Builders of assembly and inspection machines need to carry a fixture between two work stations, again and again, to positions set by a program. They now build this movement themselves from loose parts, which takes days and lets dust into the drive. We want a ready electric slider: a closed axis that bolts to a flat, level machine bed and carries the load on a moving table.

It replaces axes in existing machines. The bed has eight M6 threads in two rows 142 mm apart, pitched 248, 286 and 286 mm. Fixtures bolt down with four M8 screws, 122 mm across and 119 mm along the travel. Customers run 230 V servo drives and stock motors with the common 60 mm face: 50 mm pilot, four M5 on a 70 mm circle, 14 x 30 mm shaft.

The axis works indoors among dust and small chips. It must hold its place when power is cut, keep the load aboard if control fails at speed, and take grease without being opened. The machine's own guards keep people away.

We build machines and have milling, turning, sawing and assembly in house. Regular suppliers cast, mould, extrude, press, cut sheet, weld, grind, heat-treat and coat.

| Target | Value |
|---|---|
| Stroke, set by the stations | 700 mm |
| Load | 75 kg, centre up to 50 mm to one side |
| Speed with load | 500 mm/s |
| Continuous thrust at the table | 250 N |
| Repeatability | ±0.05 mm |
| Length x width x height, with cable fittings | at most 1,300 x 180 x 90 mm |
| Mass | at most 20 kg |
| Air | 5 to 40 °C |
| Cost to make, with motor | at most 900 euros |
| Yearly number | 3,000 |

# The design

**What the axis has to withstand**

The load weighs 75 x 9.81 = 736 N. At 50 mm off centre it adds a roll moment of 736 x 0.05 = 36.8 N m. I design for 85 kg and 600 mm/s, so that the brief's duty does not sit at the limit. The hardest case is a runaway into the end stop. The payload alone then brings 0.5 x 85 x 0.6² = 15.3 J; with table, screw and rotor I estimate 21 J.

**1. A screw with 10 mm lead, driven directly**

A toothed belt is cheaper, but 0.64 N m on a 30 mm pulley pulls only 0.64 / 0.015 = 43 N. It would need a gearbox, and ±0.05 mm would be harder to hold.

A 200 W motor on a 10 mm lead gives 2π x 0.64 x 0.9 / 0.010 = 362 N. After 20 to 30 N of drag, at least 330 N is left. A 20 mm lead halves the thrust to 181 N, which fails. A 5 mm lead needs 6,000 rpm for 500 mm/s, and the screw cannot run that fast:

- The span that governs, from nut to far bearing, is 728 mm, with the nut taken as a fixed end. The 840 mm towards the motor is fixed at both ends and whirls later.
- The 16 mm screw has a 13.3 mm root.
- It whirls at 15.4 / 0.728² x (0.0133 / 4) x 5,170 = 500 rad/s, about 4,780 rpm.

With 10 mm lead, 600 mm/s is 3,600 rpm, or 0.75 of that.

**2. The motor stands in line**

Beside the 160 mm frame, a 60 mm motor makes the axis 220 mm wide, against 180 allowed. In line, the length is 12 + 38 + 878 + 86 + 132 + 6 = 1,152 mm, and 1,173 over the larger cable gland. The motor has a spring brake that closes without power. A jaw coupling lets it come off to the rear while the screw stays in its bearings.

**3. Two rails under one table**

On a single 15 mm rail with two blocks, the roll moment puts 36.8 / (2 x 0.015) = 1.2 kN across each block. Two rails 91 mm apart cut this to 36.8 / (2 x 0.091) = 202 N. With its share of the weight, the worst block carries 386 N, 3% of its 11.4 kN rating. The screw runs between the rails, which keeps the table's top at 78 mm.

**4. An extruded frame, cut only where it matters**

A solid block of 878 x 160 x 58 mm weighs 22 kg before milling, more than the whole axis may, and most would become chips. An extruded 6063 channel serves both the cost and the mass aims. Only the base, rail beds, ends and holes are machined.

The near rail lies against a shoulder. The far shoulder stands 0.3 mm clear, and the moving carriage aligns that rail, so two shoulders need not be matched. The lips over the frame begin only 2.5 mm outside each rail's centreline and would block a driver from above. The rails are therefore screwed from below, with heads sunk 3.2 mm deep in the base.

**5. Keeping chips out over 700 mm**

Bellows that fold to a seventh of their open length need 700 / 6 = 117 mm at each end. A steel band needs only a 33 mm cap there, so bellows would add 168 mm to the 1,173 and pass the limit. The band is 106 mm wide over a 96 mm opening, so it overlaps each lip by 5 mm, and magnet strips hold it down.

The band passes through the table under a cover. Four acetal rollers lift it, and an acetal shoe in each end cap guides it down. At 0.1 mm thick and a 40 mm radius it bends at 180,000 x 0.1 / (2 x 40) = 225 MPa, under a quarter of the 965 MPa yield of full-hard 301 strip.

**6. Holding the screw while it grows**

A pair of 7001 angular contact bearings in the motor housing takes thrust both ways. The far 6000 bearing can slide 1 mm. Over 35 K and the 928 mm between bearings, aluminium and steel differ by 11 x 10⁻⁶ x 928 x 35 = 0.36 mm, so it has room. The far housing has no dowels: its screws' play lets it centre on the screw.

**7. A runaway must end on urethane**

The table meets a bumper 3 mm beyond either end of the stroke. The bumpers may then give 7 mm before anything else touches. Stopping 21 J in 6 mm takes 3.5 kN on average. A motor still pushing at its 1.9 N m peak adds 1,070 x 0.006 = 6.4 J; bumper travel and peak force must be reworked with it. A ring round the screw serves the motor end; two pads beside the nut serve the far end. Both push on cast bulkheads.

The far bulkhead is 7 mm thick. At 5 mm I estimate 140 MPa in it at 8.3 kN. Hard urethane may bring 10 kN, and 140 x 10 / 8.3 = 169 MPa would pass the casting's 160 MPa yield. Bending stress falls with the square of the thickness, so 7 mm brings it to 169 x (5 / 7)² = 86 MPa. The ribs share the load, so a crash test must confirm this. The motor-end bulkhead is only 4 mm thick between its ribs, and its stress has yet to be calculated.

**8. Heat and earth through bare joints**

The motor mount's 129 x 64 mm flange is clamped between the motor housing and a step in the motor cover, so both carry heat away. The housings are painted, and frame and cover anodised, before machining. Their joint faces are therefore bare, and earth runs from the motor to an M4 terminal on the end plate.

**9. Grease from one side**

Five nipples on one flank of the table feed the four blocks and the nut through 3.3 mm drillings. Nothing has to come off.

**How the pieces are made**

- End plate, both housings and motor mount: die-cast A380. At 3,000 a year the dies replace heavy milling. All need draft and even walls; seats and joint faces are machined.
- Frame, table and motor cover: 6063-T6 extrusions, so their long features come from the die.
- Rear cap and table cover: laser-cut 5052 sheet, without tooling.
- Table caps: moulded PBT-GF30. Steel sleeves carry their screws' load.
- Tie rods, cap sleeves, bearing spacers, rollers and roller shafts: turned from bar.
- Bearing retainer: C45 plate, laser-cut and turned.
- Band shoes: sawn from acetal profile and drilled.
- Bumpers: moulded urethane.
- Seal band: cut from strip; its clamps are stamped.
- Bought: screw and nut, rails and blocks, bearings, seals, coupling, motor, cables, glands, switches, magnets and fasteners.

**Assembly, with the screw aligned by its own nut**

1. Fit both rails from below. Tighten the near one; leave the far one finger-tight.
2. Bolt the blocks to the table on the bench, and add screw and nut.
3. Run this carriage onto the rails, tightening the far rail as it passes.
4. Fit the motor housing with bearings, retainer and ring bumper, then lock nut and coupling hub.
5. Fit the far housing, its bearing and the end plate loosely.
6. With the table at the motor end, tighten the nut's screws. With it at the far end, tighten that housing.
7. Fit mount, motor, plugs, tie rods, cover and rear cap.
8. Fit rollers, band, table cover and caps. Cycle the table before clamping the band's second end.
9. Fit switches, grease and test.

**Check against the brief**

| Target | Verdict |
|---|---|
| Stroke 700 mm | Met: 706 between bumpers |
| 75 kg, 50 mm off centre | Met at steady speed: 386 N on the worst block, 3% of its rating; for starts and stops the buyer must give the load's height |
| 500 mm/s | To be tested: 0.63 of the calculated whirling speed, if the nut holds the screw as a fixed end; if it only supports it, 9.87 / 15.4 x 4,780 = 3,060 rpm is too near, and the screw must be thicker |
| 250 N continuous | Met for torque: 330 N after drag; motor temperature at 40 °C to be tested |
| ±0.05 mm | To be tested |
| 1,300 x 180 x 90 mm | Met: 1,173 x 160 x 78 |
| 20 kg | Met by estimate: 16.8 kg |
| Bed, fixture and motor faces | Met: cut to the given patterns; the cover has room for motors up to 118 mm long |
| Dust and chips, 5 to 40 °C | To be tested |
| Holds without power | Brake fitted; holding to be tested |
| Load stays aboard in a runaway | To be tested: at 600 mm/s I estimate 86 MPa in the far bulkhead, which yields at 160; motor-end bulkhead, motor's push and tipping load still to be calculated |
| Grease without opening | Met for blocks and nut: five outside nipples; the 7001 pair has no port, so its grease life must be checked |
| 900 euros | Not costed; extrusions, castings and the self-aligned far rail serve it, but quotes are needed before release |
| 3,000 a year | Processes chosen for it; not shown until in-house machining and assembly hours are worked out |

**Trade-offs and open points**

- At 600 mm/s the bumpers may peak at 10 kN if the urethane is hard. The far bulkhead then carries an estimated 86 MPa, about half its yield. At 500 mm/s the peak falls to 10 x 500 / 600 = 8.3 kN. An off-centre load also twists the table. Screw alignment must be checked after any such crash. This point stays open until both bulkheads are calculated and crash-tested.
- The limit switches trip 1.5 mm past the stroke and only cut the drive. They cannot stop a fast table before the bumper.
- At 40 °C the motor should average no more than about 90% of rated torque. The 250 N duty with 30 N of drag needs 280 / 565 = 0.50 N m, or 77%.
- The gap between table and housings can pinch and relies on the machine's guards.
- Band, shoes and rollers wear and will need replacing.

design.py (build123d, millimetres) builds the pieces and their assembly, and ends with product, the parts list, where each made piece names the folder of its shop programs. Its other words: bodies: what moves as one, the first standing still; joins: how the copies of a body hold; joints: a tree, each at 0 in the pose drawn; flexible: thin and springy; stops: copies that meet at the end of a range; couples: gears, screws, belts and cables; order: each copy with the way it comes from, and how far; show: about six seconds of the product at work; stands: false if it is held, hung or bolted down; mounted: what a wall, door or bench holds; set: formed after fitting; bends: pressed aside as the other moves; carries: the load of its use; yearly: how many are made in a year; spec: the ratings, loads, sizes and flows of such a product; turn: leaves its place by turning; drives: what moves each axis; tools: tool points with their payload; unit: two parts of one bought reducer or screw; harnesses: wires and cables with their ends, holds and runs, cut to length. Part 1 of 3:

FILE: design.py
"""Ball screw electric slider, size 63: 700 stroke, in-line 200 W servo motor with brake, twin rails under a steel seal band."""

import math

from build123d import *


# x runs across, y along the travel from the end plate's face toward the motor, z up from the base.
# A section is given by its right half, as corners (x, z) or (x, z, radius).

# Stations along the machine
END_PLATE_T = 12
END_HOUSING_L = 38
BODY_L = 878
MOTOR_HOUSING_L = 86
COVER_L = 132
REAR_CAP_T = 6
BODY_Y = END_PLATE_T + END_HOUSING_L
MOTOR_HOUSING_Y = BODY_Y + BODY_L
COVER_Y = MOTOR_HOUSING_Y + MOTOR_HOUSING_L
REAR_CAP_Y = COVER_Y + COVER_L
LENGTH = REAR_CAP_Y + REAR_CAP_T

# Axis
STROKE = 700
OVERTRAVEL = 3  # to each bumper
BUMPER_STROKE = 7  # so far a bumper can give before anything else meets
TABLE_L = 154
CAP_L = 33  # a cap on each end of the table
TABLE_Y = 631
TABLE_Y_MIN = END_PLATE_T + BUMPER_STROKE + CAP_L + TABLE_L // 2
TABLE_Y_MAX = TABLE_Y_MIN + STROKE + 2 * OVERTRAVEL
AXIS_Z = 34.5  # screw and motor
PAYLOAD_KG = 85

# Metric screws and holes
PITCH = {2: 0.4, 3: 0.5, 4: 0.7, 5: 0.8, 6: 1, 8: 1.25}
CLEAR = {2: 2.4, 3: 3.4, 4: 4.5, 5: 5.5, 6: 6.6}
CAP_HEAD = {2: (3.8, 1.5), 3: (5.5, 2.5), 4: (7, 3), 5: (8.5, 4), 6: (10, 5)}  # ISO 4762: head, key
BUTTON_HEAD = {4: (7.6, 2.5), 5: (9.5, 3)}  # ISO 7380: head, key
SET_KEY = {2: 0.9, 3: 1.5}  # ISO 4026
REAM_STOCK, REAM_ROOM = 0.2, 1  # a reamed hole is drilled so much narrower and deeper

# Guides: rail 15, tapped from below, with low square blocks
RAIL_X = 45.5
RAIL_Z = 8
RAIL_L = 870
RAIL_W = 15
RAIL_H = 15
RAIL_WAIST = 11
RAIL_PITCH = 60
RAIL_HOLES = 15
RAIL_THREAD = 8  # M5 in the rail's foot
RAIL_SINK_D, RAIL_SINK = 10.5, 3.2  # the screws' heads lie sunk in the body's base, where a torque driver stands on them
BLOCK_H = 24
BLOCK_GAP = 4.3
BLOCK_W = 34
BLOCK_L, BLOCK_STEEL_L = 61.4, 39.4
BLOCK_PITCH = 26
BLOCK_THREAD = 5
BLOCK_Y = 36  # from the table's middle
BLOCK_TOP = RAIL_Z + BLOCK_H
RAIL_EDGE_X, RAIL_EDGE_Z = RAIL_X + RAIL_W / 2, RAIL_Z + 3  # the shoulder that the near rail lies against
RAIL_PLAY = 0.3  # the far rail's shoulder stands clear: the carriage aligns that rail
BED_X = RAIL_X - RAIL_W / 2 - 1.5  # where the raised bed begins
BLOCK_EDGE_X, BLOCK_EDGE_Z = RAIL_X - BLOCK_W / 2, BLOCK_TOP - 5.5  # the table's shoulders, which the blocks lie against
BLOCK_PORT_Y, BLOCK_LAND_D = 24, 8  # a block's top grease port, in the return cap that faces the table's middle
BLOCK_HOLE_YS = sorted(s * BLOCK_Y + t * BLOCK_PITCH / 2 for s in (1, -1) for t in (1, -1))
RAIL_HOLE_YS = [(k - (RAIL_HOLES - 1) / 2) * RAIL_PITCH for k in range(RAIL_HOLES)]

# Body
WIDTH = 160
SIDE_X = 79.3
LEDGE_Z = 44.5
DECK_X = 64
DECK_Z = 58
FLOOR_Z = 6
LIP_X, LIP_Z = 48, 53.5  # the opening under the band
WALL_X = 56.5  # inside of the upper wall
BAY_X, BAY_Z = 63.5, 41.5  # room for the blocks under the ledge
STRIP_X, STRIP_W, STRIP_T = 51, 3, 1.5  # magnet strips
STRIP_PLAY = 0.1
GROOVE_X, GROOVE_Z, GROOVE_D, GROOVE_MOUTH = 61.3, 52, 4.3, 3.2  # C-slot for 4 mm round switches
BODY_SECTION = [
    (WIDTH / 2 - 0.5, 0), (WIDTH / 2, 0.5), (WIDTH / 2, 4.5, 1), (SIDE_X, 6.5, 1), (SIDE_X, LEDGE_Z, 2), (DECK_X, LEDGE_Z, 0.5), (DECK_X, 56, 1.5), (DECK_X - 3, DECK_Z, 3),
    (LIP_X, DECK_Z, 0.4), (LIP_X, LIP_Z, 0.5), (WALL_X, LIP_Z, 1), (WALL_X, BAY_Z, 1), (BAY_X, BAY_Z, 1), (BAY_X, RAIL_EDGE_Z, 1),
    (RAIL_EDGE_X, RAIL_EDGE_Z), (RAIL_EDGE_X, RAIL_Z), (BED_X, RAIL_Z), (BED_X - 2, FLOOR_Z, 2),
]
BOLT_X = 71  # mounting holes, housing screws and dowels
MOUNT_HOLE_D = 7  # for M6 bolts
MOUNT_HOLE_YS = (28, 276, 562, 848)
BOLT_ZS = (7.5, 34.5)
BOLT_L, BOLT_THREAD = 55, 17  # M6
DOWEL_Z, DOWEL_D, DOWEL_L, DOWEL_IN = 21, 5, 12, 7  # ISO 2338; two locate the motor housing
DOWEL_FIT = 0.02  # tight in one piece, free in the other
DOWEL_FLOAT = 1  # the second dowel of a pair stands in a slot that is so much longer, and points at the first
DOWEL_PRESS, DOWEL_SLIP, DOWEL_DRILL = DOWEL_D - DOWEL_FIT, DOWEL_D + DOWEL_FIT, DOWEL_D - REAM_STOCK
PIN_D, PIN_DEEP, PIN_SLOT = 6, 5, 8  # H7 hole and slot for the user's dowels
BASE_PIN_YS = (58, 820)  # under the far ledge
LABEL_Y, LABEL_Z, LABEL_L, LABEL_H, LABEL_T = 481, 21.5, 34, 21, 0.1
BOLTS = [(s * BOLT_X, z) for s in (1, -1) for z in BOLT_ZS]
DOWELS = [(s * BOLT_X, DOWEL_Z) for s in (1, -1)]

# Ball screw 16 x 10 with screw end 12, and ball nut 16
SCREW_D, LEAD, SCREW_L = 16, 10, 910
TRACK_R, BALL_PCD = 1.65, 16.6  # for balls of 3.175
SHOULDER_Y = MOTOR_HOUSING_Y + 6  # where the fixed journal begins
JOURNAL_D, JOURNAL_L, JOURNAL_THREAD = 12, 36, 12
DRIVE_D, DRIVE_L = 10, 15
TAIL_D, TAIL_L = 10, 11
TAIL_KEY, TAIL_SOCKET = 5, 6  # a hexagon key holds the screw while its lock nut is tightened
TAIL_Y = SHOULDER_Y - SCREW_L
CLIP_GROOVE_D, CLIP_GROOVE_W, CLIP_T = 9.6, 1.1, 1  # DIN 471
NUT_D, NUT_L = 28, 57
NUT_FLANGE_D, NUT_FLANGE_T, NUT_FLATS, NUT_PCD = 48, 10, 40, 38
NUT_BOLTS = [(NUT_PCD / 2 * math.cos(math.radians(a)), NUT_PCD / 2 * math.sin(math.radians(a))) for a in (0, 45, 135, 180, 225, 315)]
NUT_SEAT_D = NUT_D + 0.6  # the nut centres itself on the screw before its flange is bolted
NUT_PORT_X, NUT_PORT_Z = -7.5, 16.6  # its grease port, in the flange's seat, from the axis
SCREW_ROOM_D = 19  # where the screw passes through a piece

# Bearings, seals and retainer
FIXED_D, BEARING_W = 28, 8  # 7001, a pair back to back
FLOATING_D = 26  # 6000, shielded and greased for life
SPACER_D, SPACER_BORE, SPACER_L, SPACER_EDGE = 16, JOURNAL_D + 0.03, 5.5, 0.4  # one on each side of the pair; the seals run on them
FIXED_Y = SHOULDER_Y + SPACER_L
RETAINER_Y = FIXED_Y + 2 * BEARING_W
LOCK_NUT_Y = RETAINER_Y + SPACER_L
LOCK_NUT_D, LOCK_NUT_W, LOCK_SCREW_Y = 22, 8, 4.5
SEAL_D, SEAL_W, SEAL_SEAT = 24, 3, 4  # grease seal 16 x 24 x 3
EYE_D = 21  # behind a seal
RETAINER_W, RETAINER_H, RETAINER_R, RETAINER_T = 42, 32, 5, 5
RETAINER_SPIGOT_D, RETAINER_SPIGOT, RETAINER_EDGE = FIXED_D - 0.06, 3, 0.3
RETAINER_RELIEF_D, RETAINER_RELIEF = LOCK_NUT_D + 2, 2.5  # round the lock nut
RETAINER_BOLT_X, RETAINER_BOLT_Z = 16, 11  # four M4, from the axis; the lock nut's socket passes between their heads
RETAINER_BOLTS = [(s * RETAINER_BOLT_X, AXIS_Z + t * RETAINER_BOLT_Z) for s in (1, -1) for t in (-1, 1)]
RETAINER_GAP = 0.6  # it bears on the outer rings even if the matched pair is 0.5 short

# Bumpers of 90 Shore A urethane; those of either end stop the full load from top speed, 21 J, in about 6 mm
BUMPER_EDGE = 0.6
RING_D, RING_BORE, RING_L = 36, SCREW_ROOM_D, 19  # a ring round the screw at the motor end
RING_FOOT_D, RING_SEAT, RING_GRIP = 26, 3, 0.4
BEAD_D, BEAD_W = 27.6, 1.5  # the ring's foot springs into a groove in its seat
RING_Y = TABLE_Y_MAX + TABLE_L / 2 + RING_L  # the face that it stands on
BUMPER_D, BUMPER_L, BUMPER_X, BUMPER_Z = 24, 22, 38, 43  # two at the far end; they meet the table beside the nut
STEM_D, BARB_D, BARB_L = 8, 8.8, 4  # their stems snap through the bulkhead
BUMPER_Y = TABLE_Y_MIN - TABLE_L / 2 - BUMPER_L  # the face that they stand on
BUMPERS = [(s * BUMPER_X, BUMPER_Z) for s in (1, -1)]

# Jaw coupling 14 with clamp hubs
COUPLING_D, HUB_L, COUPLING_GAP, JAW_PLAY, SPIDER_EYE = 30, 11, 13, 1.5, 10
HUB_SCREW_X, HUB_SCREW_SEAT = 11, 4
COUPLING_Y = SHOULDER_Y + JOURNAL_L + DRIVE_L - HUB_L
COUPLING_L = 2 * HUB_L + COUPLING_GAP

# Servo motor, flange "servo 60", and its plugs
MOTOR_SQ, MOTOR_L, MOTOR_FLANGE_T, ENCODER_SQ, ENCODER_L = 60, 114, 7.5, 56, 17
MOTOR_PCD, MOTOR_PILOT, MOTOR_PILOT_H = 70, 50, 3
MOTOR_SHAFT_D, MOTOR_SHAFT_L, MOTOR_KEY = 14, 30, 5
MOTOR_BOLT = MOTOR_PCD / 2 * math.cos(math.radians(45))
MOTOR_BOLTS = [(s * MOTOR_BOLT, AXIS_Z + t * MOTOR_BOLT) for s in (1, -1) for t in (-1, 1)]
MOTOR_Y = COUPLING_Y + HUB_L + COUPLING_GAP + MOTOR_SHAFT_L
MOTOR_NM, MOTOR_PEAK_NM, TOP_RPM, EFFICIENCY = 0.64, 1.9, 3600, 0.9
SOCKET_X = 34
SOCKETS = {"power": (24, 1), "encoder": (82, -11)}  # behind the flange, above the axis
PLUG_L, PLUG_W, PLUG_H, PLUG_NOSE = 22, 16, 13, 7
PLUG_SCREWS = [(5.5, 8), (-5.5, -8)]
CABLE_X = 41
CABLE_D = {"power": 8.5, "encoder": 5.8}  # the power cable is thicker by the brake's pair, which has no lead of its own
PLUG_NOSE_D = {"power": 11.5, "encoder": 9.5}
CABLE_Z = {name: AXIS_Z + up for name, (_, up) in SOCKETS.items()}

# Die castings: drawn along y
CAST_X = 79.7
CAST_Z = 0.3  # they stand clear of the base, so that only the body seats
DRAFT, CORE_DRAFT, DEEP_CORE_DRAFT = 0.8, 2.2, 1.3
CAST_R, SMALL_R = 0.8, 0.5  # inside corners
RIB_T = 2.5  # at its edge
LEAD_IN = 0.5  # chamfer of a machined seat
HOUSING_DECK_Z = 57.6
HOUSING_LIP_Z = 54.2
HOUSING_SECTION = [(CAST_X, CAST_Z, 1.5), (CAST_X, LEDGE_Z, 2), (DECK_X + 0.3, LEDGE_Z, 0.6), (DECK_X + 0.3, 56.2, 1.5), (DECK_X - 2.2, HOUSING_DECK_Z, 3)]
BAY_SECTION = [(BAY_X + 0.5, 3.5, 2), (BAY_X + 0.5, 40.5, 3), (WALL_X + 1.5, 43.5, 3)]  # up to the lips
LEAD_SLOT_ZS, LEAD_SLOT_W, LEAD_SLOT_X = (47.2, 52.3), 3.2, 60.5  # for switch leads
LEAD_SLOT_L = 32
EAR_CELLS = [(3.2, 12.4), (15, 27), (29.2, 41.6)]  # an ear is cored round each screw and between them, from z to z
EAR_CELL_XS = (66, 77.2)
EAR_FLOOR = 6  # the wall that takes the dowel

# End plate and end housing
END_PLATE_Z = 63
END_PLATE_SECTION = [(WIDTH / 2, CAST_Z, 1.8), (WIDTH / 2, LEDGE_Z, 2.2), (DECK_X, LEDGE_Z, 1), (DECK_X, END_PLATE_Z, 2)]
END_PLATE_WALL = 3
END_BAY_XS, END_EAR_CORE = (62, 60.5), (12, 10)  # its hollow below and above the ledge, and the pocket in each ear
END_SINK_D, END_SINK = 12, 7.5
EARTH_X, EARTH_Z = -72, 20.5  # M4
EARTH_THREAD, EARTH_CORE_D = 5, (2.5, 2.8)
EARTH_SPOT_D, EARTH_SPOT = 9, 0.2  # cut through the paint, for a ring terminal
END_WEB_T = 7  # the end housing's bulkhead; the bumpers may push on it with 10 kN
END_WEB = [BUMPER_Y - END_PLATE_T - t for t in (END_WEB_T, 0)]
END_WEB_HOLES = [(CLEAR[6], x, z) for x, z in BOLTS] + [(STEM_D, x, z) for x, z in BUMPERS]
END_BOSS_Y, END_BOSS_D, END_RIB_Y = 2, FLOATING_D + 7, 3  # its bearing boss, and the free edge of the ribs
FLOATING_SEAT = TAIL_Y - END_PLATE_T + 1  # leaves the bearing 1 mm to slide

# Motor housing, from its face on the body
STEP_Y = 24  # where it rises above the band; the die parts here
EAR_Y = 47
HEAD_X, HEAD_Z = 65.5, 68.3
HEAD_SECTION = [(HEAD_X, CAST_Z, 2), (HEAD_X, HEAD_Z - 2.5, 2), (HEAD_X - 2.5, HEAD_Z, 2)]
EAR_SINK_D, EAR_SINK, EAR_SEAT, EAR_DRAFT = 11.5, 7, 4, 1.5  # a screw's head, the wall under it, and the draft of the cells
MOTOR_EAR_CELLS = [(2.8, 14.2), EAR_CELLS[1], (27.8, 42)]  # cored from opposite sides, they leave webs of even thickness
MOTOR_WEB = (23, 27)  # bulkhead
BOSS_Y, BOSS_D = RING_Y - MOTOR_HOUSING_Y, RING_D  # round the fixed bearings, with its ribs and lobes; it carries the ring bumper
RING_CORE_Y = BOSS_Y + RING_SEAT - 0.5  # the floor of the ring's seat as cast
FIXED_SEAT = FIXED_Y - MOTOR_HOUSING_Y
PAD_Y = RETAINER_Y + RETAINER_SPIGOT - RETAINER_GAP - MOTOR_HOUSING_Y  # under the retainer
RETAINER_THREAD, REAR_THREAD = 12.5, 13.5  # M4
KEY_HOLE_D = 6  # from beneath, to the lock nut and the hubs
KEY_SINK_D, KEY_WALL = 9, 2  # a counterbore leaves the wall that their plugs grip
PRY_W, PRY_L, PRY_DEEP = 5, 11, 0.5  # a notch lets a blade under a plug's head
KEY_HOLES = [(0, LOCK_NUT_Y + LOCK_SCREW_Y), (HUB_SCREW_X, COUPLING_Y + HUB_L / 2), (HUB_SCREW_X, COUPLING_Y + COUPLING_L - HUB_L / 2)]
LOBE_R, ROOM_R = 3.6, 2.5  # screw bosses, and the corners beside them
ROOM_X, ROOM_ZS = 62.6, (3.7, 64.9)  # the hollow, at the rear face
KEY_SINK_ZS = [round(ROOM_ZS[0] + (COVER_Y - y) * math.tan(math.radians(DEEP_CORE_DRAFT)) - KEY_WALL, 1) for _, y in KEY_HOLES]
SHELF_Z, SHELF_WALL = 55.2, 2.5  # under and behind the band's slot
MOUNT_WALL, MOUNT_PIN_BOSS_D = 1.8, 6  # under the motor mount, at the rear face
LOBE_CORE_D, LOBE_CORE_L = 5, 17  # the bosses' roots are cored from the bay

# Motor mount: its flange is clamped between the housing's whole rear face and a step in the cover, and gives the motor's heat and earth to both
MOUNT_W, MOUNT_H, MOUNT_R, MOUNT_BORE = 129, 64, 5.2, 36
MOUNT_PAD_W, MOUNT_PAD_H, MOUNT_PAD_R = 88, 61, 12  # stays as cast; round it the flange is milled down to the rim
MOUNT_SEAT = MOTOR_PILOT_H + 0.5
MOUNT_T, MOUNT_FLANGE, MOUNT_RIM = MOTOR_Y - COVER_Y, 5, 4.5
MOUNT_RING_D, MOUNT_BOSS_D, MOUNT_NECK = 59.5, 10, 8
MOUNT_CORE_D = (3.7, 2.7)  # leads for the motor's screws, from both faces
MOUNT_BOLT_X, MOUNT_BOLT_Z = 38, 12.5
MOUNT_BOLTS = [(s * MOUNT_BOLT_X, AXIS_Z + t * MOUNT_BOLT_Z) for s in (1, -1) for t in (-1, 1)]
MOUNT_PIN_D, MOUNT_PIN_L, MOUNT_PIN_IN = 3, 10, 6  # ISO 2338; they centre the motor on the fixed bearings
MOUNT_PINS = [(s * MOUNT_BOLT_X, AXIS_Z) for s in (1, -1)]

# Motor cover, rear cap and cable glands
COVER_X, COVER_Z0, COVER_Z1 = 66, 1, 68
COVER_WALL = 2.5
REBATE_PLAY = 0.3  # round the mount's flange
REBATE = (MOUNT_W + 2 * REBATE_PLAY, MOUNT_H + 2 * REBATE_PLAY, MOUNT_R + REBATE_PLAY)
COVER_GAP = 0.2  # its lip stands clear of the housing, so that the step bears on the mount
COVER_TOP = [(COVER_X, COVER_Z1 - 2.5, 2), (COVER_X - 2.5, COVER_Z1, 2)]
COVER_SECTION = [(COVER_X, COVER_Z0, 2)] + COVER_TOP
TIE_X, TIE_Z = 52, 26.5  # tie rods, from the axis
TIE_ZS = (AXIS_Z - TIE_Z, AXIS_Z + TIE_Z)
TIE_AF, TIE_THREAD, TIE_STUD = 6, 10, 15  # M4 at both ends; the stud passes through the mount
TIE_RELIEF_D, TIE_RELIEF = 3, 1.6  # behind the stud's thread
TIE_L = COVER_L - MOUNT_RIM - 0.2  # so that the cap bears on the cover
PORT_D, PORT_R, PORT_MOUTH = 7.4, 5.6, 4.5  # the rods' ports in the cover
TIES = [(s * TIE_X, z) for s in (1, -1) for z in TIE_ZS]
NOTCH_X, NOTCH_Z = 62, 16
REAR_CAP_SECTION = [(NOTCH_X, COVER_Z0, 1), (NOTCH_X, NOTCH_Z, 1), (COVER_X, NOTCH_Z, 1)] + COVER_TOP
GLANDS = {"power": (42, 47), "encoder": (CABLE_X, CABLE_Z["encoder"])}
GLAND_D, GLAND_PITCH, GLAND_THREAD = {"power": 16, "encoder": 12}, 1.5, 6  # EN 60423
GLAND_AF, GLAND_H, GLAND_HEX = {"power": 18, "encoder": 14}, {"power": 21, "encoder": 19}, 4.6
GLAND_BORE = {"power": 10, "encoder": 7.3}
INSERT_D, INSERT_GRIP, INSERT_L = {"power": 12.2, "encoder": 9}, 0.4, 12  # the rubber that a gland's dome nut closes on the cable

# Table, from its middle
TABLE_X = 67
TABLE_Z = 78
WING_Z = 61
CHANNEL_X = 54
CHANNEL_Z = 68.5  # floor under the band
LID_T, LID_Z = 1.5, 75
LID_GROOVE, LID_PLAY = 1.3, 0.4
LID_W, LID_L, LID_R = 2 * (CHANNEL_X + 1), TABLE_L - LID_PLAY, 0.5
TAPE_W, TAPE_L, TAPE_T = 19, 140, 0.25  # under the cover, where the band springs up against it
FOOT_X, FOOT_T = RAIL_X + BLOCK_W / 2, 4  # under the blocks' outer screws
KEEL_Z = 14  # under the nut
TABLE_SECTION = [
    (16, KEEL_Z, 3), (BLOCK_EDGE_X, BLOCK_EDGE_Z), (BLOCK_EDGE_X, BLOCK_TOP), (FOOT_X, BLOCK_TOP), (FOOT_X, BLOCK_TOP + FOOT_T, 0.5), (CHANNEL_X, BLOCK_TOP + FOOT_T, 0.5),
    (CHANNEL_X, 52, 1), (LIP_X - 1.5, 52, 1), (LIP_X - 1.5, WING_Z, 1), (TABLE_X, WING_Z, 0.5), (TABLE_X, TABLE_Z - 0.5), (TABLE_X - 0.5, TABLE_Z),
    (CHANNEL_X, TABLE_Z), (CHANNEL_X, CHANNEL_Z, 0.5),
]
LOAD_HOLE_X, LOAD_HOLE_Y, LOAD_THREAD, LOAD_CORE_D = 61, 59.5, 12, 6.8  # M8
INNER_X, OUTER_X = RAIL_X - BLOCK_PITCH / 2, RAIL_X + BLOCK_PITCH / 2  # the blocks' screws
INNER_SINK_D, INNER_SEAT_Z = 8, BLOCK_TOP + 16
NUT_SEAT, NUT_THREAD = NUT_L - NUT_FLANGE_T + 1, 12
MAGNET_D, MAGNET_T, MAGNET_Z, MAGNET_HOLE_D = 6, 3, 47.5, 6.1  # for switches in the grooves

# Greasing: five nipples on the table's far side, one for each block and one for the nut
GREASE_D, GREASE_Z, GREASE_PAST = 3.3, 65, 0.5  # two drillings run so far past their crossing
PORT_HOLE_D = 2  # in a block and in the nut
NIPPLE_AF, NIPPLE_H, NIPPLE_L, NIPPLE_THREAD = 5, 2, 4, 6  # M4
O_RING_D, O_RING_CORD, O_RING_SEAT = 6, 1, 0.75  # round each port, in a recess of the table
NEAR_GALLERY_Y, FAR_GALLERY_Y, NUT_GALLERY_Y = 8, 16, -40
RISER_X = 41.5  # the blocks' risers lean inward, past the table's neck
# A gallery runs from each nipple across the table to a knee, and a riser from there to the O-ring: (the floor of its recess, the knee)
GREASE_WAYS = [((s * RAIL_X, t * (BLOCK_Y - BLOCK_PORT_Y), BLOCK_TOP + O_RING_SEAT), (s * RISER_X, t * y, GREASE_Z)) for s, y in ((1, NEAR_GALLERY_Y), (-1, FAR_GALLERY_Y)) for t in (-1, 1)]
GREASE_WAYS += [((NUT_PORT_X, O_RING_SEAT - TABLE_L / 2, AXIS_Z + NUT_PORT_Z), (NUT_PORT_X, NUT_GALLERY_Y, GREASE_Z))]

# Limit switches in the far groove; the one by the end plate also gives home
SWITCH_D, SWITCH_L, SWITCH_FLATS = 4, 22, 2.9  # it drops in through the groove's mouth, and a quarter turn brings it behind the lips
SWITCH_X = -GROOVE_X - math.sqrt(GROOVE_D**2 - GROOVE_MOUTH**2) / 2 + math.sqrt(SWITCH_D**2 - GROOVE_MOUTH**2) / 2  # its screw jacks it against the groove's lips
SWITCH_REACH = 11  # a switch trips when the magnet is still so far off; it is set to trip half way through the overtravel
SWITCH_YS = (TABLE_Y_MIN + OVERTRAVEL / 2 - SWITCH_REACH, TABLE_Y_MAX - OVERTRAVEL / 2 + SWITCH_REACH)
SWITCH_SCREW_Y, SWITCH_SCREW_L, SWITCH_SCREW_TIP = -8, 3, 1.5  # M2, flat point
SWITCH_SCREW_X = math.sqrt(GROOVE_D**2 - SWITCH_SCREW_TIP**2) / 2 - GROOVE_X - SWITCH_SCREW_L
SWITCH_LEAD_D = 2.6
LEAD_CLIP_L, LEAD_CLIP_MOUTH = 10, 2.1
LEAD_CLIP_YS = (205, 395, 585, 775, 905)  # they keep the leads in the groove; the last is the end switch's
ANCHOR_SQ, ANCHOR_T, ANCHOR_H = 12.5, 1.2, 3.2  # a cable tie holds both leads on it where they leave the machine
ANCHOR_Y, ANCHOR_Z = 990, 51  # on the motor housing's far side

# Band, rollers and clamps
BAND_W = 106
BAND_T = 0.1  # full-hard strip, which is magnetic; it bends at under half its yield
BAND_FOOT_R, BAND_CREST_R = 40, 100  # as it springs under a shoe and over the rollers
BAND_RUN_OUT = 8  # from a clamp's middle it keeps the slope of the slot's floor so far, then rises to the body's deck
ROLLER_D, ROLLER_L, ROLLER_X, ROLLER_Z = 10, 30, 24, 64.5
ROLLER_BORE, ROLLER_EDGE = 4, 0.5
ROLLER_SHAFT_D, ROLLER_SHAFT_L, ROLLER_SHAFT_EDGE = ROLLER_BORE - 0.08, 113, 0.3
SHAFT_SLOT_L = ROLLER_SHAFT_L + ROLLER_BORE + 0.2  # as wide and deep as the rollers' bore
POCKET_W, POCKET_DEEP, POCKET_Z, POCKET_R = ROLLER_L + 0.6, 8, 56, 3.5  # for a roller
ROLLER_Y = (TABLE_L - ROLLER_BORE) / 2
CLAMP_L, CLAMP_W, CLAMP_T, CLAMP_R = 100, 5, 0.8, 1.5
CLAMP_YS = (7, 962)
SET_SCREW_X, SET_SCREW_D, SET_SCREW_TIP = 33, 3, 2
SET_SCREW_LS = (4, 8)  # in the end plate and in the motor housing
BAND_SLOT_X, BAND_SLOT_H = 57.5, 4.6
END_SLOT_H = 2.5  # in the end plate
BAND_SLOT_TAPER, BAND_SLOT_DROP = 1, DECK_Z - HOUSING_DECK_Z  # a slot's drafted floor ends no lower than the housings' decks, so the band meets no step
END_SLOT_END = CLAMP_YS[0] - CLAMP_W / 2 - SMALL_R  # a clamp that is pushed home lies under its screws
BAND_SLOT_END = CLAMP_YS[1] - MOTOR_HOUSING_Y + CLAMP_W / 2 + SMALL_R  # in the motor housing
SLOT_FLOORS = [(END_SLOT_END, END_PLATE_T), (MOTOR_HOUSING_Y + BAND_SLOT_END, MOTOR_HOUSING_Y + STEP_Y)]  # y of each slot's end and mouth

# Table caps, from the table's end
CAP_Z0, CAP_Z1 = 60.5, 77.8
CAP_SECTION = [(TABLE_X, CAP_Z0, 1.6), (TABLE_X, CAP_Z1, 2)]
CAP_DRAFT, CAP_EDGE = 1.2, 0.8
CAP_WALL = 2.2
CAP_NOSE_Y = CAP_L - 0.5
CAP_ROOM_X, CAP_ROOM_Y = 54.5, CAP_NOSE_Y - CAP_WALL
CAP_RIB_T, CAP_CORE_DRAFT, CAP_R = 1, 0.6, 0.6  # the rib that shuts the roller shaft's slot, the draft inside, and the inside corners
HOOD_LINE = [(CAP_NOSE_Y, LEDGE_Z), (CAP_NOSE_Y, 73.5, 7), (14, 76.6, 40), (-1, 77)]  # (y, z, radius), up the nose and back to the table
HOOD_X, HOOD_FLANK, HOOD_BLEND = 47, 35, 8  # where it rises to an ear, at what angle and radius
CAP_SCREW_X, CAP_SCREW_Z, CAP_SINK_D, CAP_SINK = 60, 70.3, 9.8, 7.8
CAP_SEAT, CAP_THREAD = 1.8, 9.2  # the ledge under a sleeve's flange, and the screw's M5 in the table
CAP_LEDGE_Y = CAP_L - CAP_SINK
CAP_BOSS_D = 12.3
CAP_GATE_W, CAP_GATE_T = 6, 1.4  # a pad under the nose, where the gate is cut off
SLEEVE_D, SLEEVE_BORE, SLEEVE_EDGE, SLEEVE_PLAY = 7, 5.3, 0.2, 0.1  # carries the screw's whole preload to the table
SLEEVE_FLANGE_D, SLEEVE_FLANGE_T = 9, 1  # under the screw's head
CAP_RING_ROOM = 0.8  # an O-ring between flange and ledge takes up the moulding's scatter and keeps the cap on the table
SLEEVE_L = CAP_LEDGE_Y + CAP_RING_ROOM + SLEEVE_FLANGE_T
SHOE_L, SHOE_T, SHOE_R, SHOE_Z1 = 104, 5, 2.5, 67
SHOE_GAP = 0.7  # so that it never pinches the band on the deck
SHOE_Z0 = DECK_Z + BAND_T + SHOE_GAP
SHOE_SECTION = [(0, SHOE_Z0, 1), (0, SHOE_Z1, 0.5), (-SHOE_T, SHOE_Z1, 0.5), (-SHOE_T, SHOE_Z0, SHOE_R)]  # (y, z, radius)
PEG_X, PEG_Z, PEG_D, PEG_L = 30, 63.8, 3, 10  # as moulded
PEG_HEAD_D, PEG_HEAD_H = 6, 2  # as staked over the shoe
PEG_HOLE_D, PEG_SINK_D = 3.2, 4.2  # in the shoe, clear of the peg's root

# A piece's +z turned toward the end plate, toward the motor, to the near side, to the far side and to the floor
FORE, AFT, NEAR, FAR, DOWN = Rot(90, 0, 0), Rot(-90, 0, 0), Rot(0, 90, 0), Rot(0, -90, 0), Rot(180, 0, 0)
ABOVE = (Align.CENTER, Align.CENTER, Align.MIN)
BELOW = (Align.CENTER, Align.CENTER, Align.MAX)
NIPPLES = [Pos(-TABLE_X, y, z) * FAR for _, (_, y, z) in GREASE_WAYS]
CLAMP_BEDS = [Pos(0, end, DECK_Z) * Rot(math.degrees(math.atan(BAND_SLOT_DROP / (end - mouth))), 0, 0) * Pos(0, y - end, 0) for y, (end, mouth) in zip(CLAMP_YS, SLOT_FLOORS)]
O_RINGS = [Pos(port) * way for (port, _), way in zip(GREASE_WAYS, 4 * [DOWN] + [FORE])]


def four(a, b):
    return [(s * a, t * b) for s in (1, -1) for t in (-1, 1)]


def across(y):
    """The plane of a section at y; it looks toward the end plate."""
    return Plane.XZ.offset(-y)


def on_axis(y, way):
    return Pos(0, y, AXIS_Z) * way


def outline(corners):
    """A face through the corners, rounded where a corner has a radius."""
    points = [c[:2] for c in corners]
    clockwise = sum((b[0] - a[0]) * (b[1] + a[1]) for a, b in zip(points, points[1:] + points[:1])) > 0
    with BuildSketch() as face:
        Polygon(*(points[::-1] if clockwise else points), align=None)
        for u, v, radius in (c for c in corners if len(c) == 3):
            fillet(face.vertices().sort_by_distance((u, v, 0))[0], radius)
    return face.sketch


def symmetric(half):
    return outline(half + [(-c[0], *c[1:]) for c in reversed(half)])


def pad(x, z, w, h, radius):
    return outline([(x + s * w / 2, z + t * h / 2, radius) for s, t in ((1, -1), (1, 1), (-1, 1), (-1, -1))])


def disc(d, x=0, z=AXIS_Z):
    """A round section, on the screw's axis unless it is placed."""
    with BuildSketch() as section:
        with Locations(Pos(x, z) * Rot(0, 0, 90)):
            Circle(d / 2)
    return section.sketch


def drafted(section, y0, y1, angle):
    """A prism that has the section at y0 and narrows toward y1."""
    with BuildPart() as prism:
        extrude(section, amount=abs(y1 - y0), dir=(0, 0, 1))
        draft(prism.faces().filter_by(Plane.XY, reverse=True), Plane.XY, angle)
    solid = across(y0) * prism.part
    return solid if y1 < y0 else solid.mirror(across(y0))


def cored(section, y0, y1, angle, radius=CAST_R):
    """A room in a casting, from its mouth at y0 to its floor at y1, where the corners are rounded."""
    with BuildPart() as room:
        add(drafted(section, y0, y1, angle))
        fillet(room.edges().filter_by_position(Axis.Y, y1 - 0.01, y1 + 0.01), radius)
    return room.part


def rib(start, end, y0, y1):
    """Stands on a wall at y1, from one point (x, z) to another; its free edge is at y0."""
    with BuildSketch() as blade:
        SlotCenterPoint((Vector(start) + Vector(end)) / 2, end, RIB_T)
    return drafted(blade.sketch, y0, y1, -CORE_DRAFT)


def inside_corners(casting, y):
    """The edges along which bosses, ribs and walls meet the floor at y."""
    return casting.edges().filter_by_position(Axis.Y, y - 0.01, y + 0.01).filter_by(Edge.is_interior)


def seat(d, depth):
    """A machined bore from z = 0 down, with its lead-in."""
    with BuildPart() as bore:
        Cylinder(d / 2, depth, align=BELOW)
        Cone(d / 2, d / 2 + LEAD_IN, LEAD_IN, align=BELOW)
    return bore.part


def cone(d0, d1, y0, y1, x=0, z=AXIS_Z):
    """A tapered boss or core along y: d0 across at y0, d1 at y1."""
    with BuildPart() as taper:
        with Locations(Pos(x, y0, z) * (AFT if y1 > y0 else FORE)):
            Cone(d0 / 2, d1 / 2, abs(y1 - y0), align=ABOVE)
    return taper.part


def bar(d, y0, y1, x=0, z=AXIS_Z):
    """A peg or bore along y."""
    with BuildPart() as cylinder:
        with Locations(Pos(x, y0, z) * AFT):
            Cylinder(d / 2, y1 - y0, align=ABOVE)
    return cylinder.part


def drilled(d, depth, point=140):
    """A blind hole from z = 0 down, with the drill's point."""
    with BuildPart() as hole:
        with BuildSketch(Plane.XZ):
            Polygon((0, 0), (0, -depth - d / 2 / math.tan(math.radians(point / 2))), (d / 2, -depth), (d / 2, 0), align=None)
        revolve(axis=Axis.Z)
    return hole.part


def reamed(d, depth):
    """A blind dowel hole from z = 0 down, drilled deeper than it is reamed."""
    with BuildPart() as hole:
        add(drilled(round(d) - REAM_STOCK, depth + REAM_ROOM))
        Cylinder(d / 2, depth, align=BELOW)
    return hole.part


def tapped(d, depth):
    """A blind thread from z = 0 down, drilled three pitches deeper."""
    with BuildPart() as hole:
        add(drilled(d - PITCH[d], depth + 3 * PITCH[d]))
        Cylinder(d / 2, depth, align=BELOW)
    return hole.part


def passage(start, end):
    """A grease way, drilled from one point until it has crossed another."""
    way = Vector(start) - Vector(end)
    return Plane(start, z_dir=way).offset(O_RING_SEAT) * drilled(GREASE_D, O_RING_SEAT + way.length + GREASE_PAST, point=118)


def dowel_seats(places, d, depth):
    """A hole for the first of two dowels and a slot for the second, along y from y = 0."""
    with BuildPart() as seats:
        with BuildSketch(across(depth)):
            with Locations(places[0]):
                Circle(d / 2)
            with Locations(places[1]):
                SlotOverall(d + DOWEL_FLOAT, d)
        extrude(amount=depth)
    return seats.part


# ---- Frame


def body_section():
    with BuildSketch() as section:
        add(symmetric(BODY_SECTION))
        with Locations((-RAIL_EDGE_X, RAIL_Z)):  # the far shoulder stands clear
            Rectangle(RAIL_PLAY, RAIL_H, align=(Align.MAX, Align.MIN), mode=Mode.SUBTRACT)
        for s in (1, -1):
            with Locations((s * GROOVE_X, GROOVE_Z)):
                Circle(GROOVE_D / 2, mode=Mode.SUBTRACT)
            with Locations((s * DECK_X, GROOVE_Z)):
                Rectangle(2 * (DECK_X - GROOVE_X), GROOVE_MOUTH, mode=Mode.SUBTRACT)
            with Locations((s * STRIP_X, DECK_Z)):
                Rectangle(STRIP_W + 2 * STRIP_PLAY, 2 * STRIP_T, mode=Mode.SUBTRACT)
    return section.sketch


def make_body():
    with BuildPart() as body:
        extrude(across(BODY_L) * body_section(), amount=BODY_L)
        with Locations(*[(s * BOLT_X, y, 0) for s in (1, -1) for y in MOUNT_HOLE_YS]):
            Cylinder(MOUNT_HOLE_D / 2, LEDGE_Z, align=ABOVE, mode=Mode.SUBTRACT)
        with Locations(*[Pos(s * RAIL_X, BODY_L / 2 + y, 0) * DOWN for s in (1, -1) for y in RAIL_HOLE_YS]):  # rail bed 15, bolted from below
            CounterBoreHole(CLEAR[5] / 2, RAIL_SINK_D / 2, RAIL_SINK, RAIL_Z)
        with Locations(*[Pos(x, y, z) * way for y, way in ((0, FORE), (BODY_L, AFT)) for x, z in BOLTS]):
            add(tapped(6, BOLT_THREAD), mode=Mode.SUBTRACT)
        with Locations(*[Pos(x, BODY_L, z) * AFT for x, z in DOWELS]):
            add(drilled(DOWEL_PRESS, DOWEL_IN + REAM_ROOM), mode=Mode.SUBTRACT)
        with BuildSketch():
            with Locations((-BOLT_X, BASE_PIN_YS[0])):
                SlotOverall(PIN_SLOT, PIN_D, rotation=90)
        extrude(amount=PIN_DEEP, mode=Mode.SUBTRACT)
        add(Pos(-BOLT_X, BASE_PIN_YS[1], 0) * DOWN * reamed(PIN_D, PIN_DEEP), mode=Mode.SUBTRACT)
    return body.part


def end_plate_rooms():
    """Three bays, with a rib under each of the band's set screws, and a pocket in each ear; the far ear's floor takes the earth screw."""
    floor, roof, inner, outer = CAST_Z + END_PLATE_WALL, DECK_Z - END_PLATE_WALL, SET_SCREW_X - RIB_T / 2, SET_SCREW_X + RIB_T / 2
    low, high = END_BAY_XS
    side = [(outer, floor), (low, floor), (low, BAY_Z), (high, LEDGE_Z), (high, roof), (outer, roof)]
    bays = [symmetric([(inner, floor, 2), (inner, roof, 2)])] + [outline([(s * x, z, 2) for x, z in side]) for s in (1, -1)]
    rooms = [cored(section, END_PLATE_T, END_PLATE_WALL, 3.2) for section in bays]
    rooms += [cored(pad(x, z, *END_EAR_CORE, 2), END_PLATE_T, y, 4) for (x, z), y in zip(DOWELS, (END_PLATE_WALL, EARTH_THREAD))]
    return rooms + [band_slot(END_SLOT_H, END_PLATE_T, END_SLOT_END), cone(*EARTH_CORE_D, 0, EARTH_THREAD, EARTH_X, EARTH_Z)]


def end_plate_casting():
    with BuildPart() as plate:
        add(drafted(symmetric(END_PLATE_SECTION), END_PLATE_T, 0, 1.5))
        fillet(plate.faces().sort_by(Axis.Y)[0].edges(), CAST_R)
        add(end_plate_rooms(), mode=Mode.SUBTRACT)
        add([cone(END_SINK_D, END_SINK_D - 0.9, 0, END_SINK, x, z) for x, z in BOLTS], mode=Mode.SUBTRACT)
        fillet(inside_corners(plate, END_SINK).filter_by(GeomType.CIRCLE), SMALL_R)
    return plate.part


def make_end_plate():
    with BuildPart() as plate:
        add(end_plate_casting())
        add([bar(CLEAR[6], END_SINK, END_PLATE_T, x, z) for x, z in BOLTS], mode=Mode.SUBTRACT)
        add([bar(4, 0, EARTH_THREAD, EARTH_X, EARTH_Z), bar(EARTH_SPOT_D, 0, EARTH_SPOT, EARTH_X, EARTH_Z)], mode=Mode.SUBTRACT)
        with Locations(*[(s * SET_SCREW_X, CLAMP_YS[0], DECK_Z + 1) for s in (1, -1)]):
            Cylinder(SET_SCREW_D / 2, 10, align=ABOVE, mode=Mode.SUBTRACT)
    return plate.part


def band_slot(height, y0, y1):
    """Takes the band's end and its clamp. It is open at y0, and its floor rises to the level of the body's deck."""
    tip = height - BAND_SLOT_TAPER
    mouth = pad(0, DECK_Z - BAND_SLOT_DROP + height / 2, 2 * BAND_SLOT_X, height, 1.1)
    end = pad(0, DECK_Z + tip / 2, 2 * BAND_SLOT_X - 1.6, tip, 0.7)
    with BuildPart() as slot:
        loft([across(y0) * mouth, across(y1) * end], ruled=True)
        fillet(slot.edges().filter_by_position(Axis.Y, y1 - 0.01, y1 + 0.01), SMALL_R)
    return slot.part


def lead_slots():
    """Sections of the two slots along each side of a housing's deck."""
    return [pad(s * (LEAD_SLOT_X + 3), z, 6, LEAD_SLOT_W, 1.2) for s in (1, -1) for z in LEAD_SLOT_ZS]


def bay_section(roofed=False):
    """A housing's room; where the table runs into it, it is open under the band."""
    opening = [] if roofed else [(LIP_X, HOUSING_LIP_Z, CAST_R), (LIP_X, DECK_Z + 4, 2)]
    return symmetric(BAY_SECTION + [(BAY_SECTION[-1][0], HOUSING_LIP_Z, 2)] + opening)


def ribbed_bay(boss, rib_y, web, roofed=False):
    """A bay from y = 0 to the bulkhead, round a bearing boss that ribs tie to its sides, floor and roof."""
    side, floor, _ = BAY_SECTION[0]
    with BuildPart() as room:
        add(drafted(bay_section(roofed), 0, web, CORE_DRAFT))
        add(boss, mode=Mode.SUBTRACT)
        add([rib((-side, AXIS_Z), (side, AXIS_Z), rib_y, web), rib((0, floor), (0, HOUSING_LIP_Z if roofed else AXIS_Z), rib_y, web)], mode=Mode.SUBTRACT)
        fillet(room.edges().group_by(Axis.Y)[-1] + room.edges(Select.NEW), CAST_R)
    return room.part


def ear_cells(s, cells):
    """Sections of the three cells in the near (1) or far (-1) ear, from the base up."""
    x0, x1 = EAR_CELL_XS
    return [pad(s * (x0 + x1) / 2, (z0 + z1) / 2, x1 - x0, z1 - z0, ROOM_R) for z0, z1 in cells]


def end_housing_rooms():
    """The bay and each ear's cells, from the end plate's side and from the body's. The front bay's roof stiffens the bulkhead against the bumpers."""
    web0, web1 = END_WEB
    cells = ear_cells(1, EAR_CELLS) + ear_cells(-1, EAR_CELLS)
    bay = ribbed_bay(drafted(disc(END_BOSS_D), END_BOSS_Y, web0, -CORE_DRAFT), END_RIB_Y, web0, roofed=True)
    return [bay] + [cored(cell, 0, web0, CORE_DRAFT) for cell in cells], [cored(section, END_HOUSING_L, web1, CORE_DRAFT) for section in [bay_section()] + cells]


def end_housing_casting():
    (web0, web1), (front, rear) = END_WEB, end_housing_rooms()
    with BuildPart() as housing:
        add(drafted(symmetric(HOUSING_SECTION), END_HOUSING_L, 0, DRAFT))
        add(front + rear + [cored(section, 0, LEAD_SLOT_L, DRAFT, SMALL_R) for section in lead_slots()], mode=Mode.SUBTRACT)
        add(cored(disc(FLOATING_D - 0.6), END_BOSS_Y, FLOATING_SEAT - 0.5, 3), mode=Mode.SUBTRACT)
        add(cone(SCREW_ROOM_D, SCREW_ROOM_D + 0.8, FLOATING_SEAT - 0.5, web1), mode=Mode.SUBTRACT)
        add([cone(d - 1.7, d - 1, web0, web1, x, z) for d, x, z in END_WEB_HOLES], mode=Mode.SUBTRACT)
    return housing.part


def make_end_housing():
    """It has no dowels: its screws' play lets it centre on the ball screw."""
    with BuildPart() as housing:
        add(end_housing_casting())
        add(on_axis(END_BOSS_Y, FORE) * seat(FLOATING_D, FLOATING_SEAT - END_BOSS_Y), mode=Mode.SUBTRACT)  # housing seat 6000
        add([bar(d, END_WEB[0] - CAST_R, END_WEB[1] + CAST_R, x, z) for d, x, z in END_WEB_HOLES], mode=Mode.SUBTRACT)
    return housing.part

def boss_section():
    """A ring round the fixed bearings, with four lobes for the retainer's screws."""
    with BuildSketch() as section:
        add(disc(BOSS_D))
        with Locations(*RETAINER_BOLTS):
            Circle(LOBE_R)
        fillet(section.vertices().filter_by(lambda v: abs(v.X) > 1 and abs(math.hypot(v.X, v.Y - AXIS_Z) - BOSS_D / 2) < 0.01), 2 * CAST_R)
    return section.sketch


def rear_room(section):
    """A hollow of the motor housing from its rear face to the bulkhead, under the shelf that holds the band's slot."""
    web, end = MOTOR_WEB[1], BAND_SLOT_END + SHELF_WALL
    shelf = outline([(web, SHELF_Z - (end - web) * math.tan(math.radians(CORE_DRAFT))), (end, SHELF_Z, 1.2), (end, HEAD_Z), (web, HEAD_Z)])
    with BuildPart() as room:
        add(drafted(section, MOTOR_HOUSING_L, web, DEEP_CORE_DRAFT))
        extrude(Plane.YZ * shelf, amount=HEAD_X, both=True, mode=Mode.SUBTRACT)
        nose = room.faces().filter_by(GeomType.CYLINDER).filter_by(lambda f: abs(f.axis_of_rotation.direction.X) > 0.99)
        underside = room.faces().filter_by(lambda f: f.normal_at().Z > 0.99 and f.center().Y < end)
        fillet((room.faces().filter_by(Plane.XZ).sort_by(Axis.Y)[:-1] + underside).edges() - nose.edges(), CAST_R)
    return room.part


def rear_rooms():
    """The coupling's room and one to each side, with lobes for the tie rods. Rim, lobes and the walls between them carry the motor mount, with bosses for its screws and dowels."""
    r, (floor, roof), (low, high) = LOBE_R, ROOM_ZS, TIE_ZS
    lower, upper = [[(TIE_X - r, base, ROOM_R), (TIE_X - r, tip, r - 0.1), (TIE_X + r, tip, r - 0.1), (TIE_X + r, base, ROOM_R), (ROOM_X, base, ROOM_R + 1)]
                    for base, tip in ((floor, low + r), (roof, high - r))]
    with BuildSketch() as section:
        add(symmetric(lower + upper[::-1]))
        with Locations(*MOUNT_PINS):
            Rectangle(MOUNT_WALL, HEAD_Z, mode=Mode.SUBTRACT)
        add([disc(2 * r, x, z) for x, z in MOUNT_BOLTS] + [disc(MOUNT_PIN_BOSS_D, x, z) for x, z in MOUNT_PINS], mode=Mode.SUBTRACT)
        fillet(section.vertices().filter_by(lambda v: abs(abs(v.X) - MOUNT_BOLT_X) < MOUNT_WALL), ROOM_R)
    return [rear_room(face) for face in section.faces()]


def ear_pockets():
    """The cells of the motor housing's ears: the screws' are cored from the body's side, the dowel's from behind."""
    screw, dowel = (0, EAR_Y - EAR_SINK - EAR_SEAT), (EAR_Y, EAR_FLOOR)
    return [cored(cell, *span, EAR_DRAFT) for s in (1, -1) for cell, span in zip(ear_cells(s, MOTOR_EAR_CELLS), (screw, dowel, screw))]


def dowel_cores():
    """Leads for the dowels' hole and slot, from the joint face to the pocket in each ear."""
    return [cone(DOWEL_D - 1.4, DOWEL_D - 0.6, 0, EAR_FLOOR, x, z) for x, z in DOWELS]


def bearing_core():
    """The stepped core of the bearing boss, drawn toward the motor, and the short one of the bumper's seat that meets it."""
    with BuildPart() as core:
        add(cored(disc(FIXED_D - 0.6), PAD_Y, FIXED_SEAT + 0.5, CORE_DRAFT))
        add(cone(EYE_D + 1, EYE_D, FIXED_SEAT + 0.5, RING_CORE_Y))
        add(cored(disc(RING_FOOT_D - 0.6), BOSS_Y, RING_CORE_Y, 2 * CORE_DRAFT))
    return core.part


def bumper_seat():
    """A recess from z = 0 down, with a groove at its floor for the ring bumper's bead."""
    with BuildPart() as recess:
        add(seat(RING_FOOT_D, RING_SEAT))
        with Locations((0, 0, -RING_SEAT)):
            Cylinder(BEAD_D / 2, BEAD_W, align=ABOVE)
    return recess.part


def lobe_cores():
    """Hollows through the bulkhead, in the roots of the screw bosses that stand on it."""
    y = MOTOR_WEB[0]
    return [cored(disc(LOBE_CORE_D, x, z), y, y + LOBE_CORE_L, CORE_DRAFT) for x, z in MOUNT_BOLTS + TIES if z < SHELF_Z]


def motor_housing_casting():
    web, boss = MOTOR_WEB[1], drafted(boss_section(), BOSS_Y, MOTOR_WEB[0], -CORE_DRAFT)
    with BuildPart() as housing:
        add(drafted(symmetric(HOUSING_SECTION[:2]), STEP_Y, EAR_Y, DRAFT))
        add(drafted(symmetric(HEAD_SECTION), STEP_Y, MOTOR_HOUSING_L, DRAFT))
        fillet(housing.edges(Select.NEW).filter_by(lambda e: e.center().Z > CAST_Z + 0.5 and e.center().Y > STEP_Y + 1), SMALL_R)
        add(drafted(symmetric(HOUSING_SECTION), STEP_Y, 0, DRAFT))
        add([drafted(section, 0, STEP_Y, DRAFT) for section in lead_slots()], mode=Mode.SUBTRACT)
        add(boss)
        add([ribbed_bay(boss, BOSS_Y + 2, MOTOR_WEB[0]), *rear_rooms(), band_slot(BAND_SLOT_H, STEP_Y, BAND_SLOT_END)], mode=Mode.SUBTRACT)
        add(drafted(boss_section(), PAD_Y, web, -2 * CORE_DRAFT))  # the retainer's pad
        fillet(housing.edges(Select.LAST).group_by(Axis.Y)[0], CAST_R)
        add([bearing_core(), *lobe_cores()], mode=Mode.SUBTRACT)
        add([cored(disc(EAR_SINK_D, x, z), EAR_Y + SMALL_R, EAR_Y - EAR_SINK, 2, SMALL_R) for x, z in BOLTS], mode=Mode.SUBTRACT)
        add(ear_pockets() + dowel_cores(), mode=Mode.SUBTRACT)
    return housing.part


def make_motor_housing():
    rear = MOTOR_HOUSING_L
    with BuildPart() as housing:
        add(motor_housing_casting())
        add(on_axis(PAD_Y, AFT) * seat(FIXED_D, PAD_Y - FIXED_SEAT), mode=Mode.SUBTRACT)  # housing seat 7001
        add(bar(SEAL_D, FIXED_SEAT - SEAL_SEAT, FIXED_SEAT), mode=Mode.SUBTRACT)
        add(on_axis(BOSS_Y, FORE) * bumper_seat(), mode=Mode.SUBTRACT)
        add([bar(CLEAR[6], STEP_Y, EAR_Y, x, z) for x, z in BOLTS], mode=Mode.SUBTRACT)
        add(dowel_seats(DOWELS, DOWEL_SLIP, EAR_FLOOR), mode=Mode.SUBTRACT)
        with Locations(*[Pos(x, rear, z) * AFT for x, z in MOUNT_PINS]):
            add(reamed(MOUNT_PIN_D - DOWEL_FIT, MOUNT_PIN_IN + 0.5), mode=Mode.SUBTRACT)
        with Locations(*[Pos(x, PAD_Y, z) * AFT for x, z in RETAINER_BOLTS]):
            add(tapped(4, RETAINER_THREAD), mode=Mode.SUBTRACT)
        with Locations(*[Pos(x, rear, z) * AFT for x, z in MOUNT_BOLTS + TIES]):
            add(tapped(4, REAR_THREAD), mode=Mode.SUBTRACT)
        with Locations(*[(s * SET_SCREW_X, CLAMP_YS[1] - MOTOR_HOUSING_Y, DECK_Z + 2) for s in (1, -1)]):
            Cylinder(SET_SCREW_D / 2, 10, align=ABOVE, mode=Mode.SUBTRACT)
        for (x, y), z in zip(KEY_HOLES, KEY_SINK_ZS):
            with Locations((x, y - MOTOR_HOUSING_Y, z)):
                Cylinder(KEY_HOLE_D / 2, 2 * KEY_WALL, align=ABOVE, mode=Mode.SUBTRACT)
                Cylinder(KEY_SINK_D / 2, AXIS_Z, align=BELOW, mode=Mode.SUBTRACT)
            with BuildSketch():
                SlotCenterPoint((x - PRY_L / 2, y - MOTOR_HOUSING_Y), (x, y - MOTOR_HOUSING_Y), PRY_W)
            extrude(amount=z + PRY_DEEP, dir=(0, 0, 1), mode=Mode.SUBTRACT)
    return housing.part


def motor_mount_casting():
    """A flange, and behind it a ring with four bosses for the motor."""
    with BuildSketch() as crown:
        Circle(MOUNT_RING_D / 2)
        with PolarLocations(-MOTOR_PCD / 2, 4, 45):
            Circle(MOUNT_BOSS_D / 2)
            Rectangle(MOUNT_BOSS_D, MOUNT_NECK, align=(Align.MIN, Align.CENTER))
        fillet(crown.vertices().filter_by(lambda v: abs(v.Y) > 1), 1.2)
    with BuildPart() as mount:
        add(drafted(pad(0, AXIS_Z, MOUNT_W, MOUNT_H, MOUNT_R), MOUNT_FLANGE, 0, 2))
        add(drafted(Pos(0, AXIS_Z) * crown.sketch, MOUNT_FLANGE, MOUNT_T, 1.6))
        fillet(inside_corners(mount, MOUNT_FLANGE), 0.6)
        add(cone(MOTOR_PILOT - 0.8, MOTOR_PILOT - 1.8, MOUNT_T, MOUNT_FLANGE - 1), mode=Mode.SUBTRACT)
        fillet(inside_corners(mount, MOUNT_FLANGE - 1), CAST_R)
        add(cone(MOUNT_BORE, MOUNT_BORE + 1, 0, MOUNT_FLANGE - 1), mode=Mode.SUBTRACT)
        add([cone(*MOUNT_CORE_D, y, MOUNT_FLANGE, x, z) for x, z in MOTOR_BOLTS for y in (0, MOUNT_T)], mode=Mode.SUBTRACT)
    return mount.part


def make_motor_mount():
    with BuildPart() as mount:
        add(motor_mount_casting())
        add(on_axis(MOUNT_T, AFT) * seat(MOTOR_PILOT, MOUNT_SEAT), mode=Mode.SUBTRACT)  # servo 60 input
        add([bar(5, 0, MOUNT_T, x, z) for x, z in MOTOR_BOLTS], mode=Mode.SUBTRACT)
        with BuildSketch(across(MOUNT_FLANGE)):  # the rim, for the cover's step and the tie rods
            add(pad(0, AXIS_Z, *REBATE))
            add(pad(0, AXIS_Z, MOUNT_PAD_W, MOUNT_PAD_H, MOUNT_PAD_R), mode=Mode.SUBTRACT)
        extrude(amount=MOUNT_FLANGE - MOUNT_RIM, mode=Mode.SUBTRACT)
        add([bar(CLEAR[4], 0, MOUNT_FLANGE, x, z) for x, z in MOUNT_BOLTS + TIES], mode=Mode.SUBTRACT)
        add(dowel_seats(MOUNT_PINS, MOUNT_PIN_D + DOWEL_FIT, MOUNT_FLANGE), mode=Mode.SUBTRACT)
    return mount.part
